# Six-wheeled planetary rover prototype

**Who needs it and why**
- The ExoMars rover team has to develop driving and navigation software in an indoor sand yard. The 300 kg flight rover can't be used there.
- Two rovers a year.

**What it must do**
- Drive and steer all six wheels, and keep all six on the ground without any control action when one stands 200 mm higher than the rest.
- Turn on the spot and crab at up to 45° either way.
- Step any single wheel 200 mm forward or back, to work out of soft sand.
- Reach 35 mm/s on firm, level ground.
- Push one wheel against a rock with 400 N for a few seconds.
- Carry stereo navigation cameras at least 1.9 m up, with room for another 0.5 kg beside them.
- Know its posture at switch-on, and measure the force at each wheel.

**Limits**
- Wheel centres as on the flight rover: track 1,140 mm, axles 640 mm (front to middle) and 680 mm (middle to rear) apart.
- Mass about 100 kg, a third of the flight rover's, so that the wheels press on Earth roughly as they would on Mars. Never above 125 kg.
- Within 1.9 m long, 1.7 m wide and 2.5 m high, wheels straight.
- Clear a 250 mm rock between left and right wheels.
- 24 V, 150 W on average, 3 hours on a charge.
- Dry sand and dust, 5 to 35 °C. No rubber or air in the ground contact.
- Emergency stop to ISO 13850, on the rover and by radio. The computers stay on.
- Can be charged while locked off.
- Fixings for a dummy body shell. Electronics reached with hand tools.

**Cost**
- Aim: €150,000 of parts per rover. There is no tooling budget.

**Design reasoning**

**Six wheels on the ground**

At 100 kg each wheel carries 981 / 6 = 164 N. I want that load to stay roughly even when one wheel climbs 200 mm. Six separate springs can't do it: if the load may change by half, 82 N over 200 mm means 0.41 N/mm, and such a spring sags 400 mm under its own share. A rocker-bogie would work, but needs a differential across the body, just where the electronics go.

I choose three passive bogies. Two lie along the sides, with a pivot midway between front and middle wheels; the third lies across the rear. The body rests on three pivots, so nothing has to balance it. The side bogies swing ±25°, or 640 × sin 25° = 270 mm between their wheels. The rear one swings ±15°, or 295 mm.

**Each leg: steer, walk, drive**

Stepping a wheel needs a swinging leg. With 230 mm between walking axis and axle it reaches the 200 mm at 60°, and I allow ±90°. That length also puts the beams' undersides at 310 mm, clear of the rock.

The 400 N push sets the torques. The grouser tips run at 135 mm radius, so the drive needs 400 × 0.135 = 54 N m. The walking axis is 365 mm above the ground and must hold 146 N m. A 42 mm planetary gearhead alone is far too weak, so I put a size 25 strain-wave set behind it.

- Drive: 26:1 and 80:1, for 63 N m rated and 87 N m peak. At 6,200 rpm the wheel turns at 18°/s, or 42 mm/s.
- Walking: 156:1 and 160:1, for 67 N m rated and 168 N m peak, at 1.5°/s. With the leg level, the wheel's share of weight asks 164 × 0.23 = 38 N m.

Here the cost aim decides the layout. Both actuators share motor, output hub, 70 × 90 × 10 angular-contact bearings and seal, so most of one design serves all twelve axes. The unit is closed and run in before it meets leg or wheel.

The drive is longer than the wheel is wide. Pointing inward, its motor would hit a side beam when the leg swings up level, so it points outward through the leg. The walking encoders then set the width: 2 × (570 + 192.5) = 1,525 mm.

**Steering on a budget**

A third strain-wave unit per leg would steer 90° both ways, at the price of six more gear sets. A turn on the spot needs only atan(680 / 570) = 50°. I use a bought 24 V linear actuator with 200 mm of stroke, pushing a crank. Its screw locks itself, so it needs no brake. Side wheels get 55° one way and 90° the other, rear wheels 60° each way. Limit switches end the range, and pins in the fork stop the crank just beyond it.

The side crank is 103 mm long, which uses nearly the whole stroke. At full lock the lever falls to 30 mm. The motor board limits the thrust to 960 N, so 29 N m is left, or about 25 after friction. A wheel with twice its share of load, at a friction of 0.8 and a mean arm of 35 mm, resists with 9 N m. The wheel stands right under the steering axis, so driving force adds little.

The rear crank is shorter, 94 mm, because a rear wheel passes it at the end of a stride.

**A metal wheel that gives**

A rigid metal wheel would stand on a grouser or two. Mine has a 0.6 mm stainless band, 250 mm across and 130 wide, carried by twelve loops of 1 mm spring strip on an aluminium drum. It should sag about 5 mm under 164 N. After 16.4 mm, at an estimated 550 N, the band lands on two stop discs. With rated torque on top the springs then bear about 1,450 MPa of their 1,500 proof stress. That is thin, and must be tested. Peak torque asks more still, and fatigue isn't worked out: both sums are due before release, and may call for other strip. The band's ends are lapped and riveted, since welding would soften the strip.

**What a stalled rear wheel does to the frame**

At peak torque a stalled wheel pushes with 87 / 0.135 = 644 N. At the rear, 570 mm off centre, this twists the bogie about the vertical with 367 N m. The pivot's two tapered roller bearings have load centres just under 36 mm apart, so each takes 10.3 kN from this twist, against a static rating of 32.

The same twist passes up the post into the frame tube. Clearance holes would slip, so four 8 mm dowels on a 30 mm circle take it: 367 / (4 × 0.015) = 6.1 kN each, or 255 MPa on the 3 mm wall, which bears 380.

The frame is a T of 50 × 60 × 3 aluminium box tube, with plates above and below the joint and crush sleeves at the through bolts. Four hanging tabs take the dummy shell. The mast is a 60 × 1.5 tube, bonded and pinned into a ribbed foot. Bought pan and tilt drives carry the navigation cameras; a second pair sits lower on the mast.

**Making two a year**

No die or mould pays at this number. Tubes are sawn and drilled in jigs. Beams, forks, knuckles and legs are milled; hubs, housings and drums are turned. Most case walls, skins and discs are cut from sheet, and folded where needed. Highly loaded aluminium is mostly 7075, most of the rest 6061, and folded sheet is 5052. Steering stubs and pivot shafts are 42CrMo4. The battery box is printed in PA12, because its ribs, bosses and grips then cost no extra set-ups.

**Power, cables and stopping**

Three hours at 150 W is 450 Wh; the 25.6 V, 20 Ah battery holds 512. A latching button and the radio stop open one contactor, which cuts all twenty drives and leaves the computers on. The bench inlet feeds the battery's side of the isolator through a diode, so a locked-off rover still charges.

Six identical boards run three motors each. Every leg has one loom for motors and another, screened, for sensors. They cross the bogie pivots in free loops and follow posts and frame to the case. Fifteen absolute encoders give the posture: three at bogies, six at steering, six at walking. A load cell sits between each leg and its drive.

**Building and reaching it**

Actuators and wheels come first, then legs. Each leg is set in its lower fork arm and the upper arm closes over it. Crank and linear actuator go on together. Each finished bogie slides into its post through the first pivot bearing, and the second follows from behind. Then come battery box, servo case, upper deck and mast. To reach the boards, one opens the navigation computer's case to free the four camera leads, pulls the deck's other plugs, takes out six screws and lifts the deck off; the servo case's lid can then be unscrewed.

**Check against the brief**

- Wheel centres: met, exactly.
- Mass: aim missed on paper, and to be weighed. The budget is 100 kg, but a generous estimate comes near 115, which is over the aim and only 8% under the limit of 125. Each wheel then presses with 115 × 9.81 / 6 = 188 N, against 300 × 3.71 / 6 = 186 N for the flight rover on Mars, and a level leg asks 43 N m of its 67. So the buyer must say before release whether 115 kg may stand; if not, 15 kg must come out, mostly from the legs and their actuators, whose strength then has to be worked out again. The model still has those 15 kg in it.
- Size: met. The length is 1,590 mm over the wheels and about 1,690 of 1,900 over a cable loop at the front; the width is 1,525 of 1,700, and the height about 2,235 of 2,500 with the cameras tilted up.
- Rock clearance: met, about 285 mm against 250 under the lowest cable with the wheels sagged.
- Wheel 200 mm high: met. The worst case is a middle wheel: the body tilts the other way, so the bogie uses about 21° of its 25.
- Spot turn and 45° crab: met, with 50° of 60 at the rear and 48° of 55 at the front. Driving squarely sideways is not possible; that is the price of the cranks.
- Stepping 200 mm: met, 230 for one wheel at a time. Wheels of neighbouring legs on one side would collide if both swung fully towards each other, so software must forbid it.
- Speed: 42 mm/s free against 35, about 40 with the sag. The load's part must come from the motor's speed curve; to be timed.
- 400 N push: met by the actuators' ratings, 54 of 63 N m at the drive and 146 of 168 at the walking axis. The latter is a peak rating, so for seconds only.
- Cameras: met with the legs upright, never below 2.05 m against 1.9; software must keep all six from swinging level at once, which costs 230 mm. With 0.5 kg more, the tilt axis needs under 1 N m of its 3. Holes for it aren't in the head bar yet.
- Posture and wheel forces: met by the encoders and load cells.
- 24 V: met. Three hours: 512 Wh against 450 on paper; to be tested. The 150 W isn't shown: electronics and cameras take 78 W by their ratings, and the drives' share must be added.
- Charging locked off, shell fixings, access: met.
- No rubber or air on the ground: met.
- Emergency stop: laid out for ISO 13850, to be assessed. The chain through its one contactor must be proved to performance level c, and the button still lacks its yellow background.
- Sand, dust and temperature: lip seals guard the actuators and pivots; to be tested. The steering's open 6003 bearings must become 6003-2RS, and the cases' heat at 35 °C be worked out.
- Cost: not costed, so the €150,000 aim stays open until gear sets and load cells are quoted. The shared actuator, bought linear units and tool-free processes serve it.

design.py (build123d, millimetres) builds the pieces and their assembly, and ends with product, the parts list, where each made piece names the folder of its shop programs. Part 1 of 4:

FILE: design.py
"""ExoMars locomotion breadboard: three passive bogies, six legs that steer, walk and drive, and a stereo head on a mast."""
from collections import defaultdict
from math import acos, asin, atan2, copysign, cos, degrees, hypot, radians, sin, sqrt, tan

from build123d import *


# Chassis. +x is the rear and -y the left side; the origin lies on the floor between the middle wheels.
FRONT_X, MIDDLE_X, REAR_X, HALF_TRACK = -640, 0, 680, 570
AXLE_Z, LEG_LENGTH, FORK_REACH, POST_OFFSET = 135, 230, 125, 70
BEAM_Z = AXLE_Z + LEG_LENGTH
PIVOT_X, BEAM_Y = (FRONT_X + MIDDLE_X) / 2, HALF_TRACK - FORK_REACH
SIDE_SWING, REAR_SWING, WALK_RANGE = 25, 15, 90
STEER_PULL, STEER_PUSH, STEER_REAR, STEER_OVERRUN = 55, 90, 60, 2  # working ranges, and how far beyond them the side cranks meet their stops
CLEAR = {3: 3.4, 4: 4.5, 5: 5.5, 6: 6.6, 8: 9}  # ISO 273 clearance holes
PILOT = {2.9: 2.3, 3.5: 2.7}  # pilot holes of tapping screws
CLINCH, LEAD_IN = {3: 4.2, 4: 5.4}, 0.8  # holes of self-clinching nuts; chamfer on milled fits

# Rotary actuators; z runs from the gearhead's face to the output.
GEARHEAD_D, GEARHEAD_L, MOTOR_D, MOTOR_L, HALL_D, HALL_L = 42, 70, 38, 62, 32, 12
GEAR_PILOT, GEAR_PCD, GEAR_SHAFT, GEAR_SHOULDER, MOTOR_WALL, MOTOR_ROOM = 28, 35, 12, 12, 6, 46  # face of a 42 mm planetary gearhead
SPLINE_D, SPLINE_BORE, SPLINE_PCD, SPLINE_Z, SPLINE_W, CUP_END, CUP_FLOOR = 85, 64, 75, 20, 12, 57, 6  # strain-wave set, size 25
WAVE_END, END_WASHER_T = SPLINE_Z + SPLINE_W - 1, 1.5
RACE_BORE, RACE_D, RACE_W, RACE_Z = 70, 90, 10, 48  # 71814 bearings, back to back
RACE_END, HOUSING_END, RING_END, HUB_FACE = RACE_Z + 2 * RACE_W, 72, 79, 84
SLEEVE_D, SEAL_D, SEAL_W, HUB_PILOT, HUB_PCD, CUP_BOSS, WEB = 80, 90, 5, 20, 30, 40, 6
SLEEVE_END, SHIM_T, HUB_DOWEL, HUB_DOWEL_PCD, NOSE_DOWEL, NOSE_DOWEL_IN = HUB_FACE - 0.5, 0.5, (5, 16), 58, (6, 20), 8  # a dowel is (diameter, length)
RACE_SEAT, LOCK_SCREW, LOCK_Z, LOCK_ANGLES = RACE_BORE + 0.01, (3, 4), RING_END + 1.5, (45, 135)  # a k5 seat, and the bearing nut's set screws
BODY_D, BODY_Z, NOSE_D, NOSE_PCD, NOTCH = 106, 10, 68, 56, (14, 16, 14)
FLANGE_D, FLANGE_T, FLANGE_FLAT, WALK_RING_D, WALK_RING_PCD, DRIVE_RING_PCD = 138, 8, 67.5, 134, 120, 99
FOOT_D, FOOT_T, FOOT_PCD, WAIST_D, WAIST_BORE, TUBE_SEAT = 124, 6, 114, 50, 44, 10
WALK_RATIO, DRIVE_RATIO = 160, 80

# Leg; y is up, and z runs outward from the steering axis.
LEG_Z, LEG_T, LEG_HEAD_R, LEG_FOOT_R, LEG_RIM = 128, 32, 38, 55, 4
LEG_RIBS, LEG_SLOPE_ANGLE = ((72, 106), (155, 159)), 20
RIB_COVER, RIB_COVER_SCREWS, RIB_Y, LEAD_PLUG, LEAD_PLUG_X = (66, 56, 1.5), (40, 46), -sum(LEG_RIBS[0]) / 2, (14, 28, 12), 20
WALK_AT = LEG_Z - HUB_FACE
SENSOR_D, SENSOR_T, SENSOR_PCD, SENSOR_PILOT, SENSOR_WEB_D, SENSOR_FLANGE_T = 100, 12, 84, 64, 105, 4
TUBE_D, TUBE_BORE, TUBE_END, CAP_D = 52, 48, 187, 56
LEAD_HOLE_D, LEAD_HOLE_Z, BOSS_D = 8, 168, 14
ENCODER_D, ENCODER_H, ENCODER_PCD, ENCODER_SEAT, ENCODER_SHAFT, ENCODER_Z = 66, 26, 54, 22, 6, 165
ARM_T, ARM_W, ARM_ANGLE, ARM_SCREWS = 3, 32, 50, (-8, 8)
ARM_DROP = ENCODER_Z - WALK_AT - HOUSING_END + FLANGE_T / 2
MAGNET_FROM, MAGNET_TO, MAGNET_GAP = -10, 6, 1  # the encoder's magnet carrier, from its mounting face
ARM_BUSH_D, ARM_BUSH_L, ARM_BUSH_FLANGE, ARM_SLOT = 10, 10, 2, 3  # the bush that centres a walking encoder, and the travel of its arm's slots

# Wheel; it is drawn round, and sags about 5 under the rover
TREAD_R, TREAD_W, TREAD_T, GROUSERS, GROUSER_T, GROUSER_SEAT = 125, 130, 0.6, 12, 0.6, 14
DRUM_D, DRUM_BORE, DRUM_FROM, DRUM_TO, DRUM_WEB = 132, 127, -62, 102, 4
DISC_D, DISC_T, DISC_Z, DISC_PCD, DISC_SEAT_D, DISC_SEAT_T, DISC_HOLES, DISC_HOLE_D, DISC_HOLE_PCD = 216, 2, 33, 139, 146, 5, 18, 25, 178
SPRING_T, SPRING_W, SPRING_SPLAY, SPRING_ACCESS, HARD_BEND = 1, 24, 6, 6.5, 4  # hard strip bends on four times its thickness
SPRING_TOE, SPRING_HEEL, SPRING_CLAMP_T, LIP = 1.5, 12.5, 3, 1  # a spring's foot lies on the drum between these angles; rolled strip ends in a flat lip
RIVET_D, RIVET_ROWS = 3, (-51, -15, 15, 51)
LAP_GROUSER, LAP_T, LAP_TURN, LAP_RIVET_TURN, LAP_RIVETS = 5, TREAD_T + 0.05, 14, 9, (-57, -43, -20, -2, 43, 57)  # the tread's seam; its rivets miss spring and stop discs
SPRINGS = [(z, start + 120 * k) for z, start in zip(RIVET_ROWS, (0, 90, 30, 60)) for k in range(3)]
DRIVE_AT = DRUM_FROM + DRUM_WEB + HUB_FACE
FOOT_Z = DRIVE_AT - LEG_Z + SENSOR_T

# Steering; z is up from the walking axis.
LUG_FROM, LUG_TO, LUG_W, KNUCKLE_T, STUB_D, LUG_PIN_Z, PIN_D = 22, 38, 30, 14, 16, 30, 5
FORK_Z, FORK_T, FORK_W, FORK_HEAD, FORK_BOLTS = 39, 13, 46, 76, 22
FORK_DOWEL, FORK_DOWELS = (8, 24), (-11, 13)  # along the arm, from the middle of its screws
KING_BORE, KING_D, KING_W = 17, 35, 10  # 6003 bearings
CRANK_R, REAR_CRANK_R = 103, 94  # a side leg's range takes nearly the actuator's whole stroke; a rear wheel passes its crank at the end of a stride
CRANK_W, CRANK_Z, CRANK_T, CRANK_HUB, CRANK_ARM_Z, CRANK_PIN_Z, SADDLE_TOP = 25, 53, 18, 38, 60, 60, 75
STOP_PIN, STOP_PIN_PCD = (6, 20), 64
ROD_Z, ROD_D, ROD_POST, ROD_POST_L, ROD_POST_W, ROD_SOCKET, REAR_TAIL = 114, 14, 400, 34, 20, 24, 100
ROD_END, ROD_THREAD, ROD_THREAD_L = ROD_POST - ROD_POST_L / 2 + ROD_SOCKET, 8, 20
BALL_BORE, BALL_D, BALL_W, BALL_RING_D, BALL_RING_W, EYE_D = 8, 13, 8, 16, 5, 24  # spherical plain bearing GE 8 C, ISO 12240-1
ROD_EYE_W, ROD_EYE_L, ROD_EYE_THREAD_L, ROD_EYE_OUT = 6, 42, 22, 28  # male rod end SA 8 C, ISO 12240-4, and how far its ball stands from the rod
BALL_DROP, BRACKET_ASIDE, BRACKET_W = 27, 8, 12  # a side leg's ball lies right under the rod; the bracket's post steps aside to pass the encoder
CRANK_PIN_L, CRANK_PIN_THREAD, CRANK_PIN_REACH, CRANK_PIN_IN, PIN_SPACER_T = 20, 6, 11, 7.5, 4  # ISO 7379; its shoulder is let into the crank
EYE_T, THRUST_D, THRUST_T = 10, 20, 1.5
SHOULDER_D, SHOULDER_L, SHOULDER_THREAD, SHOULDER_REACH = 10, 12, 8, 13  # ISO 7379
EYE_PLAY = (SHOULDER_L - THRUST_T - EYE_T) / 2
RAM_W, RAM_END, BLOCK_FROM, BLOCK_TO, BLOCK_W, BLOCK_TOP, RAM_MOTOR_Z, RAM_MOTOR_END = 30, 300, 18, 66, 52, 84, 55, 184
RAM_STROKE, SIDE_OUT, PISTON, PISTON_HOME = 200, 77.5, 20, 28  # how far the side rods are out with the wheels straight
RAM_GLAND, RAM_CAP_L, RAM_CAP_SCREWS, ADAPTER_W, ADAPTER_T, ADAPTER_SCREWS = (20, 4), 10, 21, 42, 8, 33
RAM_PLUG, RAM_PLUG_X, RAM_LEAD = (20, 56, 10), 50, (RAM_MOTOR_END + 15, -HALL_D / 2 - 3, RAM_MOTOR_Z)
TAIL_PIN, TAIL_POST, TAIL_SCREWS, TAIL_FLOOR = 12, (44, 30), (-7, 7), 8

# Bogies; x runs along the beam, y up, z outward.
BEAM_H, BEAM_W, SKIN_T, RAIL, BEAM_WALL, BEAM_RIB, BEAM_HUB = 110, 40, 2, 7.5, 2, 6, 48
SKIN_END_SCREWS, BEAM_TIES = (-26, 0, 26), (-261, 261)
SIDE_BEAM = dict(fork=MIDDLE_X - PIVOT_X, seat=FORK_W, inline=False, ribs=(210,), tails=(0,), pitch=29, screws=20)
REAR_BEAM = dict(fork=BEAM_Y, seat=BEAM_W, inline=True, ribs=(180, 300), tails=(TAIL_PIN - REAR_TAIL, REAR_TAIL - TAIL_PIN), pitch=58, screws=15)
# A wheel that stalls at peak torque yaws the rear bogie with 367 N m: 10.3 kN on each bearing, against a static rating of 32 kN.
PIVOT_D, PIVOT_RACE, PIVOT_RACE_W, PIVOT_CUP_W, PIVOT_RACES = 25, 47, 15, 11.5, (-88, -44)  # 32005 X tapered roller bearings, face to face
PIVOT_SEAL, PIVOT_WASHER_T = (30, 40, 4), 2
PIVOT_SEAT = PIVOT_RACE + 0.02  # H7: the outer rings stand still, and push in by hand
PIVOT_FLANGE, PIVOT_FLANGE_T, PIVOT_PCD, NUT_T, COVER_T = 44, 3, 35, 7, 5
PIVOT_BLOCK_W, PIVOT_BLOCK_TOP, PIVOT_BLOCK_FACE, STOP_D, STOP_L, STOP_SHANK = 64, 45, -22, 16, 14, 14
JUNCTION, JUNCTION_SCREWS, SOCKET_L, TOP_SOCKET, SOCKETS = (30, 44, 18), (-14, 14), 6, 10, [(-10, 5), (10, 5), (-10, 13), (10, 13)]

# Frame
TUBE_W, TUBE_H, TUBE_WALL, FRAME_TOP = 50, 60, 3, 690
FRAME_Z, FRAME_MID = FRAME_TOP - TUBE_H, FRAME_TOP - TUBE_H / 2
POST_Y, POST_X, PIVOT_BACK = BEAM_Y - POST_OFFSET, REAR_X - POST_OFFSET, -POST_OFFSET - TUBE_W / 2
POST_L = FRAME_Z - BEAM_Z - PIVOT_BLOCK_TOP
PLUG_SEAT, PLUG_R = TUBE_W - 2 * TUBE_WALL + 1, 6  # milled into the tube's raw bore
PLUG_W, PLUG_L, PLUG_BOLTS, PLUG_SCREW_Z, PLUG_SCREWS = PLUG_SEAT - 0.1, 40, 26, 28, (-11, 11)
POST_PLATE, PLUG_DOWEL_PCD, PLUG_DOWEL_IN = (TUBE_W - 2 * TUBE_WALL - 1, 40, 8), 30, 16
TIE_T, TIE_W, POST_TIES, SPINE_TIES = 1.2, 4.8, (110, 190), (450, 300, 200)
MOTOR_LOOM_D, SENSOR_LOOM_D, LOOM_OFFSET, LOOMS_APART, SPINE_LOOM_Z = 6, 7, 29.5, 28, -18
TOP_PLATE_T, TOP_PLATE_END, LOW_PLATE_T, LOW_PLATE_END, PLATE_W = 6, -60, 4, -200, 190
BOLT_Y, BEARER, BEARER_SLOT, BEARER_SLOT_Y = (-12, 12), (22, 300, 10), (100, 8), 90
BOX_BEARERS, CASE_BEARERS = (-272, -78), (130, 490)
JOINT_BOLTS = [(PIVOT_X, y) for y in (-80, -40, 40, 80)] + [(-218, y) for y in BOLT_Y]
FRAME_BOLTS, CRUSH_D = JOINT_BOLTS + [(x, y) for x in BOX_BEARERS + CASE_BEARERS for y in BOLT_Y], 10  # each bolt has a crush sleeve in the tube
TAB, TAB_X, TAB_Y, TAB_BOLTS = (76, 122, 3), (-150, 386), 140, (-24, 24)

# Mast and head
MAST_X, MAST_D, MAST_WALL, MAST_TOP = -460, 60, 1.5, 1975
MAST_FOOT_Z, MAST_FOOT_D, MAST_FOOT_T, MAST_FOOT_H, MAST_FOOT_PCD, MAST_FLAT, MAST_PINS = FRAME_TOP + TOP_PLATE_T, 164, 10, 118, 136, 36, (45, 95)
MAST_FLANGE_D, MAST_FLANGE_T, MAST_COLLAR_D, MAST_COLLAR_L = 130, 8, 66, 40
MAST_SEAT, MAST_PIN_D = MAST_D + 0.3, 6  # epoxy fills the play in both sockets
MAST_RIB_BOLTS = (-50, -10)  # below the frame's top, near the cross tube's corners
MAST_L = MAST_TOP - MAST_FOOT_Z - MAST_FOOT_T
WRAP_FROM, WRAP_TO, MAST_TIES, BUNDLE_OFFSET = 1000, 1775, range(1200, 1701, 125), 44
PAN_D, PAN_H, PAN_PCD, TABLE_D, TABLE_T, TABLE_SCREWS = 104, 88, 86, 84, 10, (60, 30)
PAN_PLUGS, PAN_PLUG_END, WORM_CASE, WORM_CASE_X, SPARE_PCD = (-9, 9), 44, (40, 92, 68), 28, 118
TILT_FOOT_T, TILT_Z, TILT_W, YOKE_W, YOKE_T, YOKE_TOP, YOKE_SCREWS, HEAD_TILT = 6, 72, 56, 64, 3, 58, (-7, 7), 25
BAR, BAR_SCREWS, STEREO_BASE = (36, 204, 8), (-18, 18), 150
CAMERA_L, CAMERA_W, CAMERA_SCREWS = 56, 44, (-10, 10)
CLAMP_Z, CLAMP_H, CLAMP_W, CLAMP_FRONT, CLAMP_BACK, CLAMP_EAR, CLAMP_SCREWS = 940, 46, 92, 37, 62, 13, (76, 24)
LOW_BAR_X, LOW_CAMERA_Z, LOW_TILT, CHEEK_Y, CHEEK_T = 52, 52, 20, 23, 3

# Deck; a case is (x of its middle, length, width, height).
BOX, BOX_Z, BOX_WALL, LID_H, LID_SCREWS = (-205, 324, 328, 148), MAST_FOOT_Z + BEARER[2], 3, 52, (306, 310)
BOX_GRIPS = (-115, 115)
BATTERY, BATTERY_X, STRAP_W, STRAP_T, STRAP_Y = (165, 230, 125), -175, 30, 2, 138
PAD_T, PAD_GAP, BUSH_FLANGE, BATTERY_RIB, BATTERY_LEAD_IN = 3, 2, 1, (6, 14), (4, 8)
SWITCHGEAR_X, SWITCHGEAR_Y, SWITCHGEAR_LIFT, STOP_X, STOP_Z, ISOLATOR_X = -315, 85, 7, -315, 105, -225
SERVO, SERVO_Z, SERVO_T, PANEL_T = (312, 468, 332, 107), FRAME_TOP + BEARER[2], 1.5, 6
PANEL_L, PANEL_H, PANEL_SCREWS = SERVO[1] - 4 * SERVO_T, SERVO[3] - 2 * SERVO_T, (-215, 0, 215)
PANEL_Y, PANEL_MID = SERVO[2] / 2 - PANEL_T / 2, SERVO_Z + SERVO[3] / 2
BREAKERS, BREAKER, BREAKER_Z, BREAKER_SCREWS, WINDOW = (112, 204, 232), (24, 58, 12), 762, (-23, 23), (450, 742, 50, 26)
TIE_MOUNTS, TIE_MOUNT = [(x, y) for x in (183, 462) for y in (-45, 45)], (16, 8, 6)
BOARD, BOARD_HOLES, BOARD_LIFT = (130, 96, 1.6), (70, 86), 10
BOARD_X, BOARD_Y, SUPPLY_PLUG, BUS_PLUG = (172, 314, 456), 92, (0, -40), (18, -40)
MOTOR_PLUG, SENSOR_PLUG, BOGIE_PLUG = (-22, 38), (13, 38), (49, 38)
SHELF_FROM, SHELF_TO, SHELF_Z, SHELF_T, STRAPS, SHELF_STRAP_W, STRAP_DROP, STRAP_SCREW_Z = 56, 630, 832, 2, (147, 339, 493), 45, 143, 728
CASE_T, CASE_LIP, CASE_SCREW_Z, STUD_D = 1.5, 18, 11, 4
CONVERTER_CASE, COMPUTER_CASE, STACK_CASE = (200, 280, 310, 64), (164, 208, 266, 106), (504, 178, 228, 73)
CASE_FEET, IMU_PINS = {CONVERTER_CASE: (230, 250), COMPUTER_CASE: (170, 220), STACK_CASE: (140, 96)}, (-70, 70)
CONVERTER, COMPUTER, STACK_UNIT, IMU, RADIO = (130, 76, 38), (150, 170, 46), (120, 150, 36), (120, 110, 36), (150, 130, 44)
CONTACTOR, FUSE, DIODE, BUS = (44, 46, 56), (44, 60, 30), (44, 26, 16), (160, 30, 28)
CONVERTER_Y, EAR, EAR_T, RADIO_FEET, RADIO_SHIFT, RADIO_SCREWS = (-60, 60), 7, 2, 8, -16, (-40, 40)
FAN_D, FAN_T, FAN_SCREWS, CONVERTER_FAN, COMPUTER_FAN = 52, 12, (-21, 21), (88, 34), (-75, 62)
PORT_D, PORT_Z, SERVO_PORTS, SERVO_PORT_Z, BOX_PORT = 26, 36, (-120, -80, 0, 40, 80, 120), 66, (136, 60)
REAR_PORTS, INLET_Y, DECK_PLUG_Y, DECK_FLANGE, DECK_BARREL, DECK_PLUG_L = (-80, 60), 122, -40, 3, 15, 42
ANTENNA_X, ANTENNA_L, REAR_PLUG, REAR_PLUG_AT = 20, 95, (30, 44, 20), (612, 652)
GANTRY_X, GANTRY_FOOT, GANTRY_H, GANTRY_REACH, GANTRY_W, GANTRY_T, GANTRY_SCREWS, SUN_X = 598, 32, 100, 134, 70, 4, (-22, 22), 80


def circle(diameter, count, start=0):
    """Points on a pitch circle."""
    return [(diameter / 2 * cos(radians(start + 360 * k / count)), diameter / 2 * sin(radians(start + 360 * k / count))) for k in range(count)]


def corners(length, width):
    return [(i * length / 2, j * width / 2) for i in (-1, 1) for j in (-1, 1)]


def along_x(xs, y=0):
    return [(x, y) for x in xs]


def along_y(ys, x=0):
    return [(x, y) for y in ys]


def level(z):
    return Pos(0, 0, z)


# Faces to drill into or to screw onto; z points out of the face, and on upright faces y is up.
OVER, FRONT, BACK = Rot(180, 0, 0), Rot(90, 0, 0), Rot(0, 0, 180) * Rot(90, 0, 0)
EAST, WEST, UP = Rot(0, 0, 90) * FRONT, Rot(0, 0, -90) * FRONT, Rot(-90, 0, 0)
STANDING, HANGING = (Align.CENTER, Align.CENTER, Align.MIN), (Align.CENTER, Align.CENTER, Align.MAX)

GEAR_SCREWS, SPLINE_SCREWS, HUB_SCREWS = circle(GEAR_PCD, 4), circle(SPLINE_PCD, 8, 22.5), circle(HUB_PCD, 8, 22.5)
NOSE_SCREWS, ENCODER_SCREWS = circle(NOSE_PCD, 4, 45), circle(ENCODER_PCD, 4, 45)
FOOT_SCREWS, SENSOR_SCREWS = circle(FOOT_PCD, 8, 22.5), circle(SENSOR_PCD, 8, 22.5)
HUB_DOWELS, NOSE_DOWELS = circle(HUB_DOWEL_PCD, 3), circle(NOSE_PCD, 2)
WALK_RING_SCREWS, DRIVE_RING_SCREWS, DISC_SCREWS = circle(WALK_RING_PCD, 6, 20), circle(DRIVE_RING_PCD, 6), circle(DISC_PCD, 3)
PIVOT_SCREWS, MAST_FOOT_BOLTS, PAN_SCREWS = circle(PIVOT_PCD, 4, 45), circle(MAST_FOOT_PCD, 4), circle(PAN_PCD, 4, 45)
COVER_SCREWS, COVER_SINK = circle(ENCODER_PCD, 4, 22.5), 2  # the bogie stays on when its encoder is changed
PLUG_DOWELS = circle(PLUG_DOWEL_PCD, 4)
FORK_HOLES = [(FORK_REACH + x, y) for x, y in corners(FORK_BOLTS, FORK_BOLTS)]
PANEL_HOLES = [(x, side * PANEL_Y) for x in PANEL_SCREWS for side in (-1, 1)]


def drill(face, points, diameter, depth):
    """Holes into a face of the piece being built."""
    with Locations([face * Pos(*p) for p in points]):
        Cylinder(diameter / 2, depth, align=HANGING, mode=Mode.SUBTRACT)


def bore(face, diameter, depth):
    drill(face, [(0, 0)], diameter, depth)


def lead_in(face, diameter):
    """Chamfers the mouth of a bore."""
    with Locations(face):
        Cone(diameter / 2 - LEAD_IN, diameter / 2 + LEAD_IN, 2 * LEAD_IN, align=HANGING, mode=Mode.SUBTRACT)


def block(face, length, width, height, radius=0, mode=Mode.ADD):
    """A boss that stands on a face, or with a negative height a pocket in it."""
    with BuildSketch(Plane(face)) as plan:
        RectangleRounded(length, width, radius) if radius else Rectangle(length, width)
    extrude(plan.sketch, height, mode=Mode.SUBTRACT if height < 0 else mode)


def screw_heads(face, points, diameter, height):
    """The socket heads that show on a bought unit."""
    with Locations([face * Pos(*p) for p in points]):
        Cylinder(diameter / 2, height, align=STANDING)
    drill(face * level(height), points, diameter / 2, height)


def turned(start, outside, inside=(), lead=0.4):
    """Half section of a turned piece. Each step is (diameter, the z at which it ends); outer corners get a lead-in chamfer."""
    def stairs(steps):
        begins = [start, *(z for _, z in steps)]
        return [Vector(d / 2, z) for (d, end), begin in zip(steps, begins) for z in (begin, end)]
    outline, points = stairs(outside) + stairs(inside or [(0, outside[-1][1])])[::-1], []
    for before, p, after in zip(outline[-1:] + outline, outline, outline[1:] + outline[:1]):
        a, b = (p - before).normalized(), (after - p).normalized()
        points += [p - a * lead, p + b * lead] if 0 < lead < min(abs(p - before), abs(after - p)) and p.X > 0 and a.cross(b).Z > 0 else [p]
    return Plane.XZ * Face(Wire.make_polygon(points))


def trace(path, thickness, left):
    """Edges of one face of a bent strip that starts along +x. A path lists flat lengths and bends (degrees to the left, inside radius)."""
    p, way, edges = Vector(0, left * thickness), Vector(1, 0), []
    for step in path:
        if isinstance(step, tuple):
            angle, radius = step
            centre = p + way.rotate(Axis.Z, copysign(90, angle)) * (radius + thickness * ((angle > 0) != left))
            edges.append(Edge.make_three_point_arc(p, *(centre + (p - centre).rotate(Axis.Z, a) for a in (angle / 2, angle))))
            way = way.rotate(Axis.Z, angle)
        else:
            edges.append(Edge.make_line(p, p + way * step))
        p = edges[-1] @ 1
    return edges


def strip(face, path, thickness, width):
    """A bent strip of sheet, its section drawn on a face."""
    right, left = trace(path, thickness, False), trace(path, thickness, True)
    ends = [Edge.make_line(right[0] @ 0, left[0] @ 0), Edge.make_line(right[-1] @ 1, left[-1] @ 1)]
    extrude(face * Face(Wire(right + left + ends)), width / 2, both=True)


def channel(face, across, height, thickness, width):
    """A U of sheet that stands on its back."""
    leg, fold = height - 2 * thickness, (90, thickness)
    strip(face * Pos(-across / 2, height) * Rot(0, 0, -90), [leg, fold, across - 4 * thickness, fold, leg], thickness, width)


# ---------------------------------------------------------------- walking and drive actuators

GEAR_ROOM = [(GEAR_PILOT, MOTOR_WALL), (MOTOR_ROOM, SPLINE_Z), (SPLINE_D, RACE_Z), (RACE_D, HOUSING_END)]
ARM_SEAT = Rot(0, 0, ARM_ANGLE) * Pos(FLANGE_FLAT, 0, HOUSING_END - FLANGE_T / 2) * EAST
LEAD_SEAT = Pos(0, TUBE_D / 2, LEAD_HOLE_Z) * UP


def make_walking_housing():
    with BuildPart() as piece:
        revolve(turned(0, [(NOSE_D, BODY_Z), (BODY_D, HOUSING_END - FLANGE_T), (FLANGE_D, HOUSING_END)], GEAR_ROOM), Axis.Z)
        block(ARM_SEAT * OVER, FLANGE_D, 2 * FLANGE_T, -5)
        for side in (-1, 1):  # notches for a holding fixture
            block(Pos(side * BODY_D / 2, 0, BODY_Z) * OVER, *NOTCH[:2], -NOTCH[2], 3.5)
        drill(level(MOTOR_WALL), GEAR_SCREWS, CLEAR[4], MOTOR_WALL)
        drill(level(SPLINE_Z), SPLINE_SCREWS, 4, SPLINE_Z - BODY_Z)
        drill(level(SPLINE_Z), NOSE_SCREWS, 5, SPLINE_Z)
        drill(OVER, NOSE_DOWELS, NOSE_DOWEL[0], NOSE_DOWEL_IN + 1)
        drill(level(HOUSING_END), WALK_RING_SCREWS, 4, FLANGE_T)
        drill(ARM_SEAT, along_x(ARM_SCREWS), 4, 11)
    return piece.part


def make_drive_housing():
    with BuildPart() as piece:
        outside = [(TUBE_BORE + 0.09, FOOT_Z), (FOOT_D - 0.05, FOOT_Z + FOOT_T), (WAIST_D, BODY_Z), (SPLINE_D + 6, RACE_Z - 4), (RACE_D + 8, HOUSING_END - 12), (BODY_D, HOUSING_END)]
        revolve(turned(FOOT_Z - TUBE_SEAT, outside, [(WAIST_BORE, 0), *GEAR_ROOM]), Axis.Z)
        drill(level(MOTOR_WALL), GEAR_SCREWS, CLEAR[4], MOTOR_WALL)
        drill(level(SPLINE_Z), SPLINE_SCREWS, 4, SPLINE_Z - BODY_Z)
        drill(level(HOUSING_END), DRIVE_RING_SCREWS, 3, 9)
        drill(level(FOOT_Z) * OVER, FOOT_SCREWS, 4, FOOT_T)
    return piece.part


def bearing_ring(diameter):
    """Carries the seal, and clamps the outer races through a laminated shim that is peeled to leave a nip of 0.05."""
    revolve(turned(RACE_END + SHIM_T, [(RACE_D - 0.1, HOUSING_END), (diameter, RING_END)], [(SPLINE_D, RING_END - SEAL_W), (SEAL_D, RING_END)]), Axis.Z)


def make_walking_ring():
    with BuildPart() as piece:
        bearing_ring(WALK_RING_D)
        drill(level(RING_END), circle(WALK_RING_PCD, 18), CLEAR[4], RING_END - HOUSING_END)  # six for screws, twelve for a stowing pin
    return piece.part


def make_drive_ring():
    with BuildPart() as piece:
        bearing_ring(BODY_D)
        drill(level(RING_END), DRIVE_RING_SCREWS, CLEAR[3], RING_END - HOUSING_END)
    return piece.part


HUB_THREAD = {"male": True, "d": RACE_BORE, "pitch": 1, "from": [0, 0, HUB_FACE], "to": [0, 0, RACE_END - 2]}
SLEEVE_THREAD = {**HUB_THREAD, "male": False, "from": [0, 0, SLEEVE_END], "to": [0, 0, RACE_END]}
LOCK_SEATS = [Rot(0, 0, angle) * Pos(RACE_BORE / 2, 0, LOCK_Z) * EAST for angle in LOCK_ANGLES]


def make_output_hub():
    """The flexspline is screwed to its inner face; leg or wheel has screws of its own in the outer face, a pilot and three dowels."""
    with BuildPart() as piece:
        outside = [(RACE_BORE + 6, RACE_Z), (RACE_SEAT, HUB_THREAD["to"][2]), (RACE_BORE, HUB_FACE), (HUB_PILOT - 0.05, HUB_FACE + 3)]
        revolve(turned(RACE_Z - 4, outside, [(SPLINE_BORE + 1, CUP_END - 1), (CUP_BOSS, CUP_END), (0, HUB_FACE + 3)]), Axis.Z)
        bore(level(HUB_FACE + 3), 4.2, 6)  # centre hole
        drill(level(HUB_FACE), [p for k, p in enumerate(circle(52, 12)) if k % 4], 12, HUB_FACE - CUP_END - 3)  # blind lightening holes
        drill(level(HUB_FACE), HUB_SCREWS, 6, HUB_FACE - CUP_END)
        drill(level(HUB_FACE), HUB_DOWELS, HUB_DOWEL[0], HUB_DOWEL[1] - DRUM_WEB + 1)
    return piece.part


def bushing(outside, inside, start, end, lead=0.4):
    with BuildPart() as piece:
        revolve(turned(start, [(outside, end)], [(inside, end)], lead), Axis.Z)
    return piece.part


def make_seal_sleeve():
    """The bearing nut, M70 x 1: it draws the inner races of the matched pair together, whatever their width, and two brass-tipped set screws lock it. The seal's lip runs on it."""
    with BuildPart() as piece:
        revolve(turned(RACE_END, [(SLEEVE_D, SLEEVE_END)], [(RACE_BORE, SLEEVE_END)]), Axis.Z)
        drill(level(SLEEVE_END), circle((SLEEVE_D + RACE_BORE) / 2, 4), 2.5, 4)  # for a pin spanner
        for seat in LOCK_SEATS:
            bore(seat * level((SLEEVE_D - RACE_BORE) / 2), LOCK_SCREW[0], SLEEVE_D - RACE_BORE)
    return piece.part


def make_motor_tube():
    with BuildPart() as piece:
        revolve(turned(LEG_Z - SENSOR_T, [(TUBE_D, TUBE_END)], [(TUBE_BORE, TUBE_END)], 0.3), Axis.Z)
        bore(LEAD_SEAT, LEAD_HOLE_D, 5)
    return piece.part


def make_motor_cap():
    ribs = [(TUBE_D - 0.4 * (k % 2), TUBE_END - 1.6 * k) for k in range(4, -1, -1)]
    with BuildPart() as piece:
        revolve(turned(TUBE_END - 8, [(CAP_D, TUBE_END + 2)], [*ribs, (0, TUBE_END + 2)], 0), Axis.Z)
    return piece.part


# ---------------------------------------------------------------- leg

def make_leg():
    top, waist = LEG_Z + LEG_T, -RIB_Y
    lean = atan2(LEG_LENGTH - waist, LEG_HEAD_R) - acos(LEG_FOOT_R / hypot(LEG_LENGTH - waist, LEG_HEAD_R))
    touch = (LEG_FOOT_R * cos(lean), LEG_FOOT_R * sin(lean) - LEG_LENGTH)
    with BuildPart() as piece:
        with BuildSketch(Plane.XY.offset(LEG_Z)) as plan:
            with BuildLine():
                for side in (-1, 1):
                    Polyline((side * LEG_HEAD_R, 0), (side * LEG_HEAD_R, -waist), (side * touch[0], touch[1]))
                ThreePointArc((-LEG_HEAD_R, 0), (0, LEG_HEAD_R), (LEG_HEAD_R, 0))
                ThreePointArc(touch, (0, -LEG_LENGTH - LEG_FOOT_R), (-touch[0], touch[1]))
            make_face()
        extrude(amount=LEG_T)
        with BuildSketch(Plane.XY.offset(LEG_Z)) as lug:  # takes the stowing pin
            add(plan.sketch_local)
            SlotCenterPoint((-WALK_RING_PCD / 4, 0), (0, 0), 20)
            fillet([v for v in lug.vertices() if abs(v.X + LEG_HEAD_R) < 3 and abs(v.Y) < 11], 7)
        extrude(amount=WEB)
        with BuildSketch(Plane.XY.offset(top)) as pockets:
            add(plan.sketch_local)
            offset(amount=-LEG_RIM, kind=Kind.INTERSECTION)
            for upper, lower in LEG_RIBS:
                with Locations((0, -(upper + lower) / 2)):
                    Rectangle(2 * LEG_FOOT_R, lower - upper, mode=Mode.SUBTRACT)
            fillet([v for v in pockets.vertices() if any(abs(v.Y + y) < 0.01 for rib in LEG_RIBS for y in rib)], 7)
            Circle(BOSS_D / 2, mode=Mode.SUBTRACT)
        extrude(amount=WEB - LEG_T, mode=Mode.SUBTRACT)
        split(bisect_by=Plane(Pos(0, -LEG_LENGTH - 8, top) * Rot(LEG_SLOPE_ANGLE, 0, 0)), keep=Keep.BOTTOM)
        block(Pos(0, -waist, LEG_Z) * OVER, 60, 26, LEG_RIM - LEG_T, 7)  # the broad rib is hollow from behind
        drill(level(LEG_Z + WEB), HUB_SCREWS, CLEAR[6], WEB)
        drill(level(LEG_Z + WEB), [(-WALK_RING_PCD / 2, 0)], CLEAR[4], WEB)
        drill(level(LEG_Z + WEB), HUB_DOWELS, HUB_DOWEL[0], WEB)
        drill(Pos(0, RIB_Y, LEG_Z + WEB), corners(*RIB_COVER_SCREWS), CLEAR[3], WEB)
        drill(Pos(0, -LEG_LENGTH, LEG_Z + WEB), SENSOR_SCREWS, CLEAR[5], WEB)
        for y, diameter, depth in ((0, HUB_PILOT, 3.5), (-LEG_LENGTH, SENSOR_PILOT, WEB)):
            bore(Pos(0, y, LEG_Z) * OVER, diameter, depth)
            lead_in(Pos(0, y, LEG_Z) * OVER, diameter)
        bore(level(top), ENCODER_SHAFT, top - ENCODER_Z - MAGNET_FROM)
    return piece.part


def make_rib_cover():
    """Keeps the sand out of the leg's hollow rib."""
    with BuildPart() as piece:
        block(level(0), *RIB_COVER, 4)
        drill(level(RIB_COVER[2]), corners(*RIB_COVER_SCREWS), CLINCH[3], RIB_COVER[2])
    return piece.part


def make_encoder_arm():
    """Keeps the walking encoder from turning. Its bush sets centre and air gap from the joint's own shaft, and the slots at the housing's flange follow."""
    root = ENCODER_D / 2
    with BuildPart() as piece:
        strip(Pos(root, 0, -ARM_T) * FRONT, [FLANGE_FLAT - 4 - root, (-90, 4), ARM_DROP + 8 - ARM_T - 4], ARM_T, ARM_W)
        with BuildSketch():
            Circle(root)
            shoulder = circle(ENCODER_D, 1, 72)[0]
            Polygon((shoulder[0], -shoulder[1]), (56, -ARM_W / 2), (56, ARM_W / 2), shoulder, align=None)
        extrude(amount=-ARM_T)
        bore(level(0), ARM_BUSH_D, ARM_T)
        drill(Rot(0, 0, 45), ENCODER_SCREWS, 3, ARM_T)
        with BuildSketch(Plane(Pos(FLANGE_FLAT, 0, -ARM_DROP) * EAST)):
            with Locations(along_x(ARM_SCREWS)):
                SlotCenterToCenter(ARM_SLOT, CLEAR[4], rotation=90)
        extrude(amount=ARM_T, mode=Mode.SUBTRACT)
    return piece.part


# ---------------------------------------------------------------- wheel

def spring_seat(z, angle):
    return Rot(0, 0, angle) * Pos(0, -DRUM_D / 2, z) * FRONT


def spring_feet(seat, angle=SPRING_SPLAY):
    return [seat * level(-DRUM_D / 2) * Rot(0, side * angle, 0) * level(DRUM_D / 2) for side in (1, -1)]


def grouser_seat(k):
    return Rot(0, 0, 360 * k / GROUSERS) * Pos(0, -TREAD_R - LAP_T * (k == LAP_GROUSER)) * FRONT


def make_wheel_drum():
    with BuildPart() as piece:
        outside = [(DRUM_D, -DISC_Z), (DISC_SEAT_D, DISC_SEAT_T - DISC_Z), (DRUM_D, DISC_Z - DISC_SEAT_T), (DISC_SEAT_D, DISC_Z), (DRUM_D, DRUM_TO)]
        revolve(turned(DRUM_FROM, outside, [(0, DRUM_FROM + DRUM_WEB), (DRUM_BORE, -DRUM_FROM), (DRUM_BORE + 2, DRUM_TO)]), Axis.Z)
        bore(level(DRUM_FROM + DRUM_WEB), HUB_PILOT, DRUM_WEB)
        with Locations([foot for spring in SPRINGS for foot in spring_feet(spring_seat(*spring))]):
            Cylinder(CLEAR[3] / 2, 5, align=HANGING, mode=Mode.SUBTRACT)
        drill(level(DRUM_FROM + DRUM_WEB), HUB_SCREWS, CLEAR[6], DRUM_WEB)
        drill(level(DRUM_FROM + DRUM_WEB), HUB_DOWELS, HUB_DOWEL[0], DRUM_WEB)
        for z in (DISC_Z, DISC_SEAT_T - DISC_Z):
            drill(level(z), DISC_SCREWS, 3, DISC_SEAT_T)
    return piece.part


def make_stop_disc():
    """The tread lands on it after 16.4 mm, at 550 N; with rated torque on top, the springs then bear 1,450 MPa at most, against a proof stress of 1,500."""
    with BuildPart() as piece:
        Cylinder(DISC_D / 2, DISC_T, align=STANDING)
        bore(level(DISC_T), DRUM_D + 1, DISC_T)
        drill(level(DISC_T), circle(DISC_HOLE_PCD, DISC_HOLES, 180 / DISC_HOLES), DISC_HOLE_D, DISC_T)
        drill(level(DISC_T), DISC_SCREWS, CLEAR[3], DISC_T)
    return piece.part


TREAD_TURN, TREAD_FLAT, TREAD_FLANK, TREAD_FOLD = 180 / GROUSERS, 2, 50, HARD_BEND * TREAD_T


def tread_half(roll, flat=TREAD_FLAT):
    """From a grouser's seat to the crest of the next rib."""
    return [(TREAD_TURN, roll), flat, (-TREAD_FLANK, TREAD_FOLD), 2.2]


def tread_apothem(roll):
    crest = trace([GROUSER_SEAT / 2, *tread_half(roll), (TREAD_FLANK, TREAD_FOLD)], TREAD_T, False)[-1] @ 1
    return crest.Y + crest.X / tan(radians(TREAD_TURN))


TREAD_ROLL = 1 + (TREAD_R - tread_apothem(1)) / (tread_apothem(2) - tread_apothem(1))
LAP_SEAT = grouser_seat(LAP_GROUSER) * Pos(GROUSER_SEAT / 2, 0, -TREAD_ROLL - TREAD_T - LAP_T) * Rot(0, LAP_RIVET_TURN, 0) * level(TREAD_ROLL + TREAD_T + LAP_T)


def make_tread():
    """A rolled band with a flat under each grouser and a low folded rib between them. Its ends lap under a grouser, with two rows of rivets, so the strip keeps its temper all round; it bears 990 MPa there at most."""
    half, crest = tread_half(TREAD_ROLL), (2 * TREAD_FLANK, TREAD_FOLD)
    longer = LAP_T / tan(radians(TREAD_TURN / 2))
    rising = tread_half(TREAD_ROLL - longer / tan(radians(TREAD_TURN)), TREAD_FLAT + longer)  # the last stretch climbs onto the band's start
    band = [step for back in [half] * (GROUSERS - 1) + [rising] for step in (GROUSER_SEAT, *half, crest, *back[::-1])]
    start = Rot(0, 0, 360 * LAP_GROUSER / GROUSERS) * Pos(-GROUSER_SEAT / 2, -TREAD_R)
    with BuildPart() as piece:
        strip(start, [*band, GROUSER_SEAT, (LAP_TURN, TREAD_ROLL + LAP_T), LIP], TREAD_T, TREAD_W)
        with Locations([grouser_seat(k) * Pos(0, z) for k in range(GROUSERS) for z in RIVET_ROWS] + [LAP_SEAT * Pos(0, z) for z in LAP_RIVETS]):
            Cylinder(RIVET_D / 2 + 0.05, 3 * TREAD_T, align=HANGING, mode=Mode.SUBTRACT)
    return piece.part


def make_grouser():
    fold = HARD_BEND * GROUSER_T
    with BuildPart() as piece:
        strip(Pos(1 - GROUSER_SEAT / 2, 0) * FRONT, [GROUSER_SEAT - 1 - fold - GROUSER_T, (90, fold), AXLE_Z - TREAD_R - GROUSER_T - fold], GROUSER_T, TREAD_W)
        drill(level(GROUSER_T), along_y(RIVET_ROWS), RIVET_D + 0.1, GROUSER_T)
    return piece.part


def make_wheel_spring():
    """A loop of strip: both feet are rolled to the drum and lie under one clamp, and its crown is riveted to the tread."""
    sweep, crown, land = 40, 78, 12
    start = spring_feet(level(0), SPRING_TOE)[0] * Pos(-LIP, 0) * FRONT

    def half(foot, curl):
        return [LIP, (SPRING_TOE - SPRING_HEEL, DRUM_D / 2), foot, (180 + SPRING_HEEL - sweep, curl), 1.5, (sweep, crown)]

    def top(foot, curl):
        return (start * Pos(trace(half(foot, curl), SPRING_T, False)[-1] @ 1)).position
    height = TREAD_R - TREAD_T - DRUM_D / 2
    by_foot, by_curl, short = top(2, 1) - top(1, 1), top(1, 2) - top(1, 1), Vector(land / 2, 0, height) - top(1, 1)
    side = half(1 + short.cross(by_curl).Y / by_foot.cross(by_curl).Y, 1 + by_foot.cross(short).Y / by_foot.cross(by_curl).Y)
    with BuildPart() as piece:
        strip(start, [*side, land, *side[::-1]], SPRING_T, SPRING_W)
        for foot in spring_feet(level(0)):
            bore(foot * level(SPRING_T), CLEAR[3], 2 * SPRING_T)
            bore(foot * level(height + 1), SPRING_ACCESS, 5)  # screw and driver pass straight through the crown
        bore(level(height), RIVET_D + 0.1, SPRING_T)
    return piece.part


SPRING_CLAMP_AT = spring_feet(level(0), SPRING_HEEL)[1] * Pos(-LIP, 0, SPRING_T)


def make_spring_clamp():
    """Presses a spring's feet onto the drum, so that they bend at its edges, in their full width, and its bolts are only pulled: by 530 N at most, against 2.5 kN of preload."""
    with BuildPart() as piece:
        strip(FRONT, [LIP, (-2 * SPRING_HEEL, DRUM_D / 2 + SPRING_T), LIP], SPRING_CLAMP_T, SPRING_W)
        for foot in spring_feet(SPRING_CLAMP_AT.inverse()):
            bore(foot * level(SPRING_T + SPRING_CLAMP_T), CLEAR[3], SPRING_T + SPRING_CLAMP_T)
    return piece.part


# ---------------------------------------------------------------- steering

def make_knuckle():
    with BuildPart() as piece:
        with BuildSketch(Plane.XY.offset(WALK_AT)) as plan:
            Circle(NOSE_D / 2)
            Rectangle(LUG_W, 2 * LUG_TO)
            fillet([v for v in plan.vertices() if 1 < abs(v.Y) < LUG_TO - 1], 7)
        extrude(amount=-KNUCKLE_T)
        for side in (-1, 1):
            block(Pos(0, side * (LUG_FROM + LUG_TO) / 2, -LUG_W / 2), LUG_W, LUG_TO - LUG_FROM, WALK_AT + LUG_W / 2)
        bore(level(WALK_AT), GEARHEAD_D + 0.6, KNUCKLE_T)
        drill(level(WALK_AT), NOSE_SCREWS, CLEAR[5], KNUCKLE_T)
        drill(level(WALK_AT), NOSE_DOWELS, NOSE_DOWEL[0], KNUCKLE_T)  # two dowels centre the housing and take the walking torque, 3 kN each
        bore(Pos(0, LUG_TO) * UP, STUB_D, 2 * LUG_TO)
        for face in (UP, FRONT):
            lead_in(face * level(LUG_TO), STUB_D)
        drill(Pos(LUG_W / 2, 0) * EAST, along_x((-LUG_PIN_Z, LUG_PIN_Z)), PIN_D, LUG_W)
    return piece.part


KING_SEAT = KING_BORE + 0.01  # k5
STUB_SEAT = STUB_D - 0.03  # a slip fit: the stub is turned until its spring pin enters, and retaining compound then fills the play
STUB_FOOT = [(STUB_SEAT, LUG_TO), (KING_BORE + 5, FORK_Z)]


def make_lower_stub():
    with BuildPart() as piece:
        revolve(turned(LUG_FROM + 1, [*STUB_FOOT, (KING_SEAT, FORK_Z + KING_W + 1)]), Axis.Z)
        bore(Pos(0, -STUB_D, LUG_PIN_Z) * FRONT, PIN_D, 2 * STUB_D)
    return piece.part


def make_upper_stub(foot_angle=0):
    with BuildPart() as piece:
        top = SADDLE_TOP - 1
        revolve(turned(LUG_FROM + 1, [*STUB_FOOT, (KING_SEAT, CRANK_Z), (STUB_SEAT, top)], lead=0.3), Axis.Z)
        bore(level(SADDLE_TOP), ENCODER_SHAFT, -MAGNET_FROM)
        bore(Rot(0, 0, foot_angle) * Pos(0, -STUB_D, LUG_PIN_Z) * FRONT, PIN_D, 2 * STUB_D)
        bore(Pos(0, -STUB_D, CRANK_PIN_Z) * FRONT, PIN_D, 2 * STUB_D)
    return piece.part


def make_rear_stub():
    """The rear cranks stand square to their knuckles."""
    return make_upper_stub(90)


def fork_arm(head):
    with BuildSketch() as plan:
        SlotCenterPoint((FORK_REACH / 2, 0), (0, 0), FORK_W)
        with Locations((FORK_REACH, 0)):
            Rectangle(BEAM_W, FORK_W)
        split(bisect_by=Plane.YZ.offset(FORK_REACH + BEAM_W / 2), keep=Keep.BOTTOM)
        if head > FORK_W:
            Circle(head / 2)
            fillet(plan.vertices().filter_by_position(Axis.X, 1, head / 2), 12)
    extrude(plan.sketch, FORK_T)
    block(Pos(FORK_REACH - 56, 0) * OVER, 56, 28, -KING_W, 7)
    bore(OVER, KING_D, KING_W)
    lead_in(OVER, KING_D)
    bore(OVER, KING_D - 5, FORK_T)
    drill(level(FORK_T), FORK_HOLES, CLEAR[6], FORK_T)
    drill(Pos(FORK_REACH, 0, FORK_T), along_x(FORK_DOWELS), FORK_DOWEL[0], FORK_T)


STOP_LEAD = degrees(asin((CRANK_W + STOP_PIN[0]) / STOP_PIN_PCD))  # from the crank's centre line to a pin that its flank touches


def steering_stops(rear, hand):
    """Each stop's steering angle, and the place of its pin on the upper arm. A rear crank stands square to the arm, so its pins lie on the arm's centre line."""
    ends = (STOP_LEAD - 90, 90 - STOP_LEAD) if rear else (-hand * (STEER_PULL + STEER_OVERRUN), hand * (STEER_PUSH + STEER_OVERRUN))
    return [(end, circle(STOP_PIN_PCD, 1, 90 * hand * rear + end + copysign(STOP_LEAD, end))[0]) for end in ends]


def make_upper_arm():
    """It has the stop pins' holes for a left, a right and a rear leg."""
    with BuildPart() as piece:
        fork_arm(FORK_HEAD)
        drill(level(FORK_T), ENCODER_SCREWS, 3, FORK_T)
        drill(level(FORK_T), [p for use in ((False, 1), (False, -1), (True, 1)) for _, p in steering_stops(*use)], STOP_PIN[0], FORK_T)
    return piece.part


def make_lower_arm():
    with BuildPart() as piece:
        fork_arm(FORK_W)
    return piece.part


def crank_top(drop):
    """The face under a crank's ball, which lies so far below the rod's axis."""
    return ROD_Z - drop - BALL_W / 2 - PIN_SPACER_T

def make_crank(radius=CRANK_R, drop=BALL_DROP):
    """The deep hub meets the stop pins; the arm passes over the fork's screws."""
    top = crank_top(drop)
    with BuildPart() as piece:
        block(Pos(radius / 2, 0, CRANK_Z), radius + CRANK_W, CRANK_W, CRANK_T, 6)
        block(Pos(radius, 0, CRANK_Z), CRANK_W, CRANK_W, top - CRANK_Z, 6)
        block(Pos(CRANK_HUB + radius / 2, 0, CRANK_ARM_Z), radius, 2 * CRANK_W, CRANK_Z - CRANK_ARM_Z)
        bore(level(CRANK_Z) * OVER, STUB_D, CRANK_T)
        lead_in(level(CRANK_Z) * OVER, STUB_D)
        bore(Pos(radius, 0, top), BALL_BORE, CRANK_PIN_IN)
        bore(Pos(radius, 0, top - CRANK_PIN_IN), CRANK_PIN_THREAD, CRANK_PIN_REACH + 5)
        bore(Pos(0, -CRANK_W / 2, CRANK_PIN_Z) * FRONT, PIN_D, CRANK_W)
    return piece.part


def make_rear_crank():
    return make_crank(REAR_CRANK_R, 0)


def make_encoder_saddle():
    with BuildPart() as piece:
        with BuildSketch(Plane.XY.offset(FORK_Z + FORK_T)):
            SlotArc(Edge.make_circle(ENCODER_PCD / 2, start_angle=135, end_angle=225), 10)
        extrude(amount=SADDLE_TOP - FORK_Z - FORK_T)
        drill(level(SADDLE_TOP), ENCODER_SCREWS[1:3], CLEAR[3], SADDLE_TOP)
    return piece.part


SIDE_SPAN = hypot(MIDDLE_X - PIVOT_X - TAIL_PIN, FORK_REACH - CRANK_R)  # from tail pin to crank pin
REAR_SPAN = hypot(HALF_TRACK - REAR_TAIL, REAR_CRANK_R)
REAR_OUT = SIDE_OUT + REAR_SPAN - ROD_EYE_OUT - ROD_END


def make_left_rod_bracket():
    """Leads from the rod's end back to a ball under the actuator. At peak thrust the rod bears 130 MPa and its guides 280 N; the ball follows its flex, which tips the tail eye by only 0.001."""
    near, far, inner, outer = ROD_POST - ROD_POST_L / 2, ROD_POST + ROD_POST_L / 2, -BRACKET_ASIDE, -BRACKET_ASIDE - BRACKET_W
    eye, under, half = EYE_D / 2, -BALL_DROP - EYE_T / 2, ROD_POST_W / 2
    with BuildPart() as piece:
        with BuildSketch(Plane.XY.offset(under)) as arm:
            Polygon((SIDE_SPAN - eye, eye), (SIDE_SPAN - eye, -eye), (near - 20, outer), (far, outer), (far, inner), (near - 20, inner), (SIDE_SPAN + eye, eye), align=None)
            fillet(arm.vertices().filter_by_position(Axis.X, 0, near), 10)
        extrude(amount=EYE_T)
        block(Pos(ROD_POST, (inner + outer) / 2, under), ROD_POST_L, BRACKET_W, -under)
        block(Pos(ROD_POST, (half + outer) / 2, -half), ROD_POST_L, half - outer, ROD_POST_W)
        seat = Pos(SIDE_SPAN, 0, under) * OVER
        bore(seat, BALL_RING_D, (EYE_T + BALL_RING_W) / 2)
        lead_in(seat, BALL_RING_D)
        bore(seat, BALL_D + 1, EYE_T)
        bore(Pos(near, 0) * WEST, ROD_D, ROD_SOCKET)
        bore(Pos(near, 0) * WEST, CLEAR[ROD_THREAD], ROD_POST_L)
    return piece.part


def make_right_rod_bracket():
    return mirror(make_left_rod_bracket(), Plane.XZ)


TAIL_POST_H = ROD_Z - EYE_T / 2 - EYE_PLAY - THRUST_T - BEAM_H / 2


def make_tail_post():
    with BuildPart() as piece:
        block(level(0), *TAIL_POST, TAIL_POST_H, 6)
        drill(level(TAIL_POST_H), along_x((-TAIL_PIN, TAIL_PIN)), SHOULDER_THREAD, SHOULDER_REACH + 5)
        drill(level(TAIL_POST_H), along_y(TAIL_SCREWS), 11, TAIL_POST_H - TAIL_FLOOR)
        drill(level(TAIL_FLOOR), along_y(TAIL_SCREWS), CLEAR[6], TAIL_FLOOR)
    return piece.part


# ---------------------------------------------------------------- bogies

def stop_points(swing):
    """On the beam's back. At each end of the swing one stop meets a side of the pivot block, 40 above the axis."""
    x, y = circle((PIVOT_BLOCK_W + STOP_D) * sqrt(2), 1, 45 - swing)[0]
    return [(x, -y), (-x, -y)]


def skin_points(fork, seat, pitch, screws, **_):
    rails = [((k - (screws - 1) / 2) * pitch, side * (BEAM_H - RAIL) / 2) for k in range(screws) for side in (-1, 1)]
    return rails + [(side * (fork - seat / 2 - 7), y) for side in (-1, 1) for y in SKIN_END_SCREWS]


BEAM_FACE, BEAM_BACK = level(BEAM_W / 2 - SKIN_T), level(-BEAM_W / 2) * OVER


def beam(swing, fork, seat, inline, ribs, tails, **skin):
    """A ribbed box, milled from its outer side; the skin closes it."""
    depth, full = BEAM_W - SKIN_T, fork - seat / 2 - 0.5
    with BuildPart() as piece:
        block(level(-BEAM_W / 2), 2 * full, BEAM_H, depth)
        block(level(-BEAM_W / 2), 2 * fork + seat, 2 * FORK_Z, depth)
        drill(BEAM_FACE, corners(2 * full + 8, 2 * FORK_Z + 8), 13, depth)  # corner reliefs for the fork arms
        with BuildSketch(Plane(BEAM_FACE)) as pockets:
            Rectangle(2 * (full - RAIL) - BEAM_RIB, BEAM_H - 2 * RAIL)
            Circle(BEAM_HUB / 2, mode=Mode.SUBTRACT)
            Rectangle(2 * BEAM_RIB, BEAM_H, mode=Mode.SUBTRACT)
            with Locations([(x, 0) for x, _ in stop_points(swing)] + [(side * x, 0) for x in ribs for side in (-1, 1)]):
                Rectangle(BEAM_RIB, BEAM_H, mode=Mode.SUBTRACT)
            for x, y in stop_points(swing):
                SlotCenterPoint((x, BEAM_H / 2), (x, -y), STOP_SHANK + 10, mode=Mode.SUBTRACT)
            fillet([v for v in pockets.vertices() if abs(v.Y) > 1 and abs(v.Y + y) > 0.01], 7)
        extrude(pockets.sketch, BEAM_WALL - depth, mode=Mode.SUBTRACT)
        for side in (-1, 1):
            top, bottom = (Pos(side * fork, 0) * face * level(FORK_Z) for face in (UP, FRONT))
            bore(top, 9, 2 * FORK_Z)  # lightening hole under the fork arms
            dowels = along_x(-side * x for x in FORK_DOWELS) if inline else along_y(FORK_DOWELS)
            drill(top, dowels, FORK_DOWEL[0], 2 * FORK_Z)  # reamed right through, so that both arms' bearing seats stand in line
            for face in (top, bottom):
                drill(face, corners(FORK_BOLTS, FORK_BOLTS), 6, 17)
            drill(BEAM_BACK, along_y(JUNCTION_SCREWS, side * ribs[-1]), 3, 10)
        for x in tails:
            drill(Pos(x, BEAM_H / 2) * UP, along_y(TAIL_SCREWS), 6, 12)
        bore(BEAM_FACE, PIVOT_D, depth)
        drill(BEAM_FACE, PIVOT_SCREWS, 4, 11)
        drill(BEAM_FACE, skin_points(fork, seat, **skin), 3, 9)
        drill(BEAM_BACK, stop_points(swing), STOP_SHANK, depth)
    return piece.part


def beam_skin(fork, seat, **sizes):
    with BuildPart() as piece:
        block(level(0), 2 * fork - seat - 4, BEAM_H, SKIN_T, 8)
        bore(level(SKIN_T), PIVOT_D + 1, SKIN_T)
        drill(level(SKIN_T), PIVOT_SCREWS, CLEAR[4], SKIN_T)
        drill(level(SKIN_T), skin_points(fork, seat, **sizes), CLEAR[3], SKIN_T)
    return piece.part


def make_side_beam():
    return beam(SIDE_SWING, **SIDE_BEAM)


def make_rear_beam():
    return beam(REAR_SWING, **REAR_BEAM)


def make_side_skin():
    return beam_skin(**SIDE_BEAM)


def make_rear_skin():
    return beam_skin(**REAR_BEAM)


PIVOT_THREAD = {"male": True, "d": PIVOT_D, "pitch": 1.5, "from": [0, 0, PIVOT_RACES[0] - PIVOT_WASHER_T - NUT_T - 1], "to": [0, 0, PIVOT_RACES[0]]}  # for a KM5 nut


def make_pivot_shaft():
    with BuildPart() as piece:
        tip, face = PIVOT_BACK - COVER_T + 1, BEAM_W / 2 + PIVOT_FLANGE_T
        revolve(turned(tip, [(BOSS_D, PIVOT_THREAD["from"][2]), (PIVOT_D, BEAM_W / 2), (PIVOT_FLANGE, face)]), Axis.Z)
        bore(level(face), 14, 90)
        bore(level(PIVOT_BACK - COVER_T) * OVER, ENCODER_SHAFT, -MAGNET_FROM)
        drill(level(face), PIVOT_SCREWS, CLEAR[4], PIVOT_FLANGE_T)
    return piece.part


def make_pivot_block():
    with BuildPart() as piece:
        depth = PIVOT_BLOCK_FACE - PIVOT_BACK
        block(Pos(0, -PIVOT_BLOCK_W / 2, PIVOT_BACK + depth / 2) * UP, PIVOT_BLOCK_W, depth, PIVOT_BLOCK_W / 2 + PIVOT_BLOCK_TOP)
        plug = Pos(0, PIVOT_BLOCK_TOP, -POST_OFFSET) * UP
        block(plug, PLUG_W, PLUG_W, PLUG_L, PLUG_R)
        chamfer(piece.edges().group_by(Axis.Y)[-1], LEAD_IN)
        drill(plug * Pos(0, -PLUG_W / 2, PLUG_SCREW_Z) * FRONT, along_x(PLUG_SCREWS), CLEAR[6], PLUG_W)
        back = level(PIVOT_BACK) * OVER
        bore(back, PIVOT_SEAT, PIVOT_RACES[1] + PIVOT_RACE_W - PIVOT_BACK)
        lead_in(back, PIVOT_SEAT)
        bore(back, PIVOT_SEAL[1], depth)
        lead_in(level(PIVOT_BLOCK_FACE), PIVOT_SEAL[1])
        drill(back, ENCODER_SCREWS + COVER_SCREWS, 3, 11)
    return piece.part


def make_pivot_cover():
    """It is screwed hard down; the laminated shim under its spigot is peeled to leave the bearings 0.02 to 0.07 of end play."""
    end = PIVOT_RACES[0] - SHIM_T
    with BuildPart() as piece:
        revolve(turned(PIVOT_BACK - COVER_T, [(PIVOT_BLOCK_W, PIVOT_BACK), (PIVOT_RACE - 0.1, end)], [(PIVOT_RACE - 6, end)]), Axis.Z)
        face = level(PIVOT_BACK - COVER_T) * OVER
        drill(face, ENCODER_SCREWS + COVER_SCREWS, CLEAR[3], COVER_T)
        drill(face, COVER_SCREWS, 6.5, COVER_SINK)
    return piece.part


def make_pivot_spacer():
    return bushing(PIVOT_D + 7, PIVOT_D + 0.2, PIVOT_RACES[0] + PIVOT_RACE_W, PIVOT_RACES[1])


def make_thrust_ring():
    """The pivot's seal runs on it."""
    return bushing(PIVOT_SEAL[0], PIVOT_D + 0.1, PIVOT_RACES[1] + PIVOT_RACE_W, -BEAM_W / 2)


def make_bogie_stop():
    with BuildPart() as piece:
        revolve(turned(-26, [(STOP_SHANK + 0.04, 0), (STOP_D, STOP_L)]), Axis.Z)
    return piece.part


# ---------------------------------------------------------------- frame

def box_tube(face, height, length):
    block(face, TUBE_W, height, length)
    block(face, TUBE_W - 2 * TUBE_WALL, height - 2 * TUBE_WALL, length, mode=Mode.SUBTRACT)


def sleeved_holes(face, points, depth):
    drill(face, points, CLEAR[6], depth)
    drill(face, points, CRUSH_D + 0.2, TUBE_WALL)


def post_holes(face):
    drill(face, corners(PLUG_BOLTS, PLUG_BOLTS), CLEAR[6], TUBE_WALL)
    drill(face, PLUG_DOWELS, FORK_DOWEL[0], TUBE_WALL)
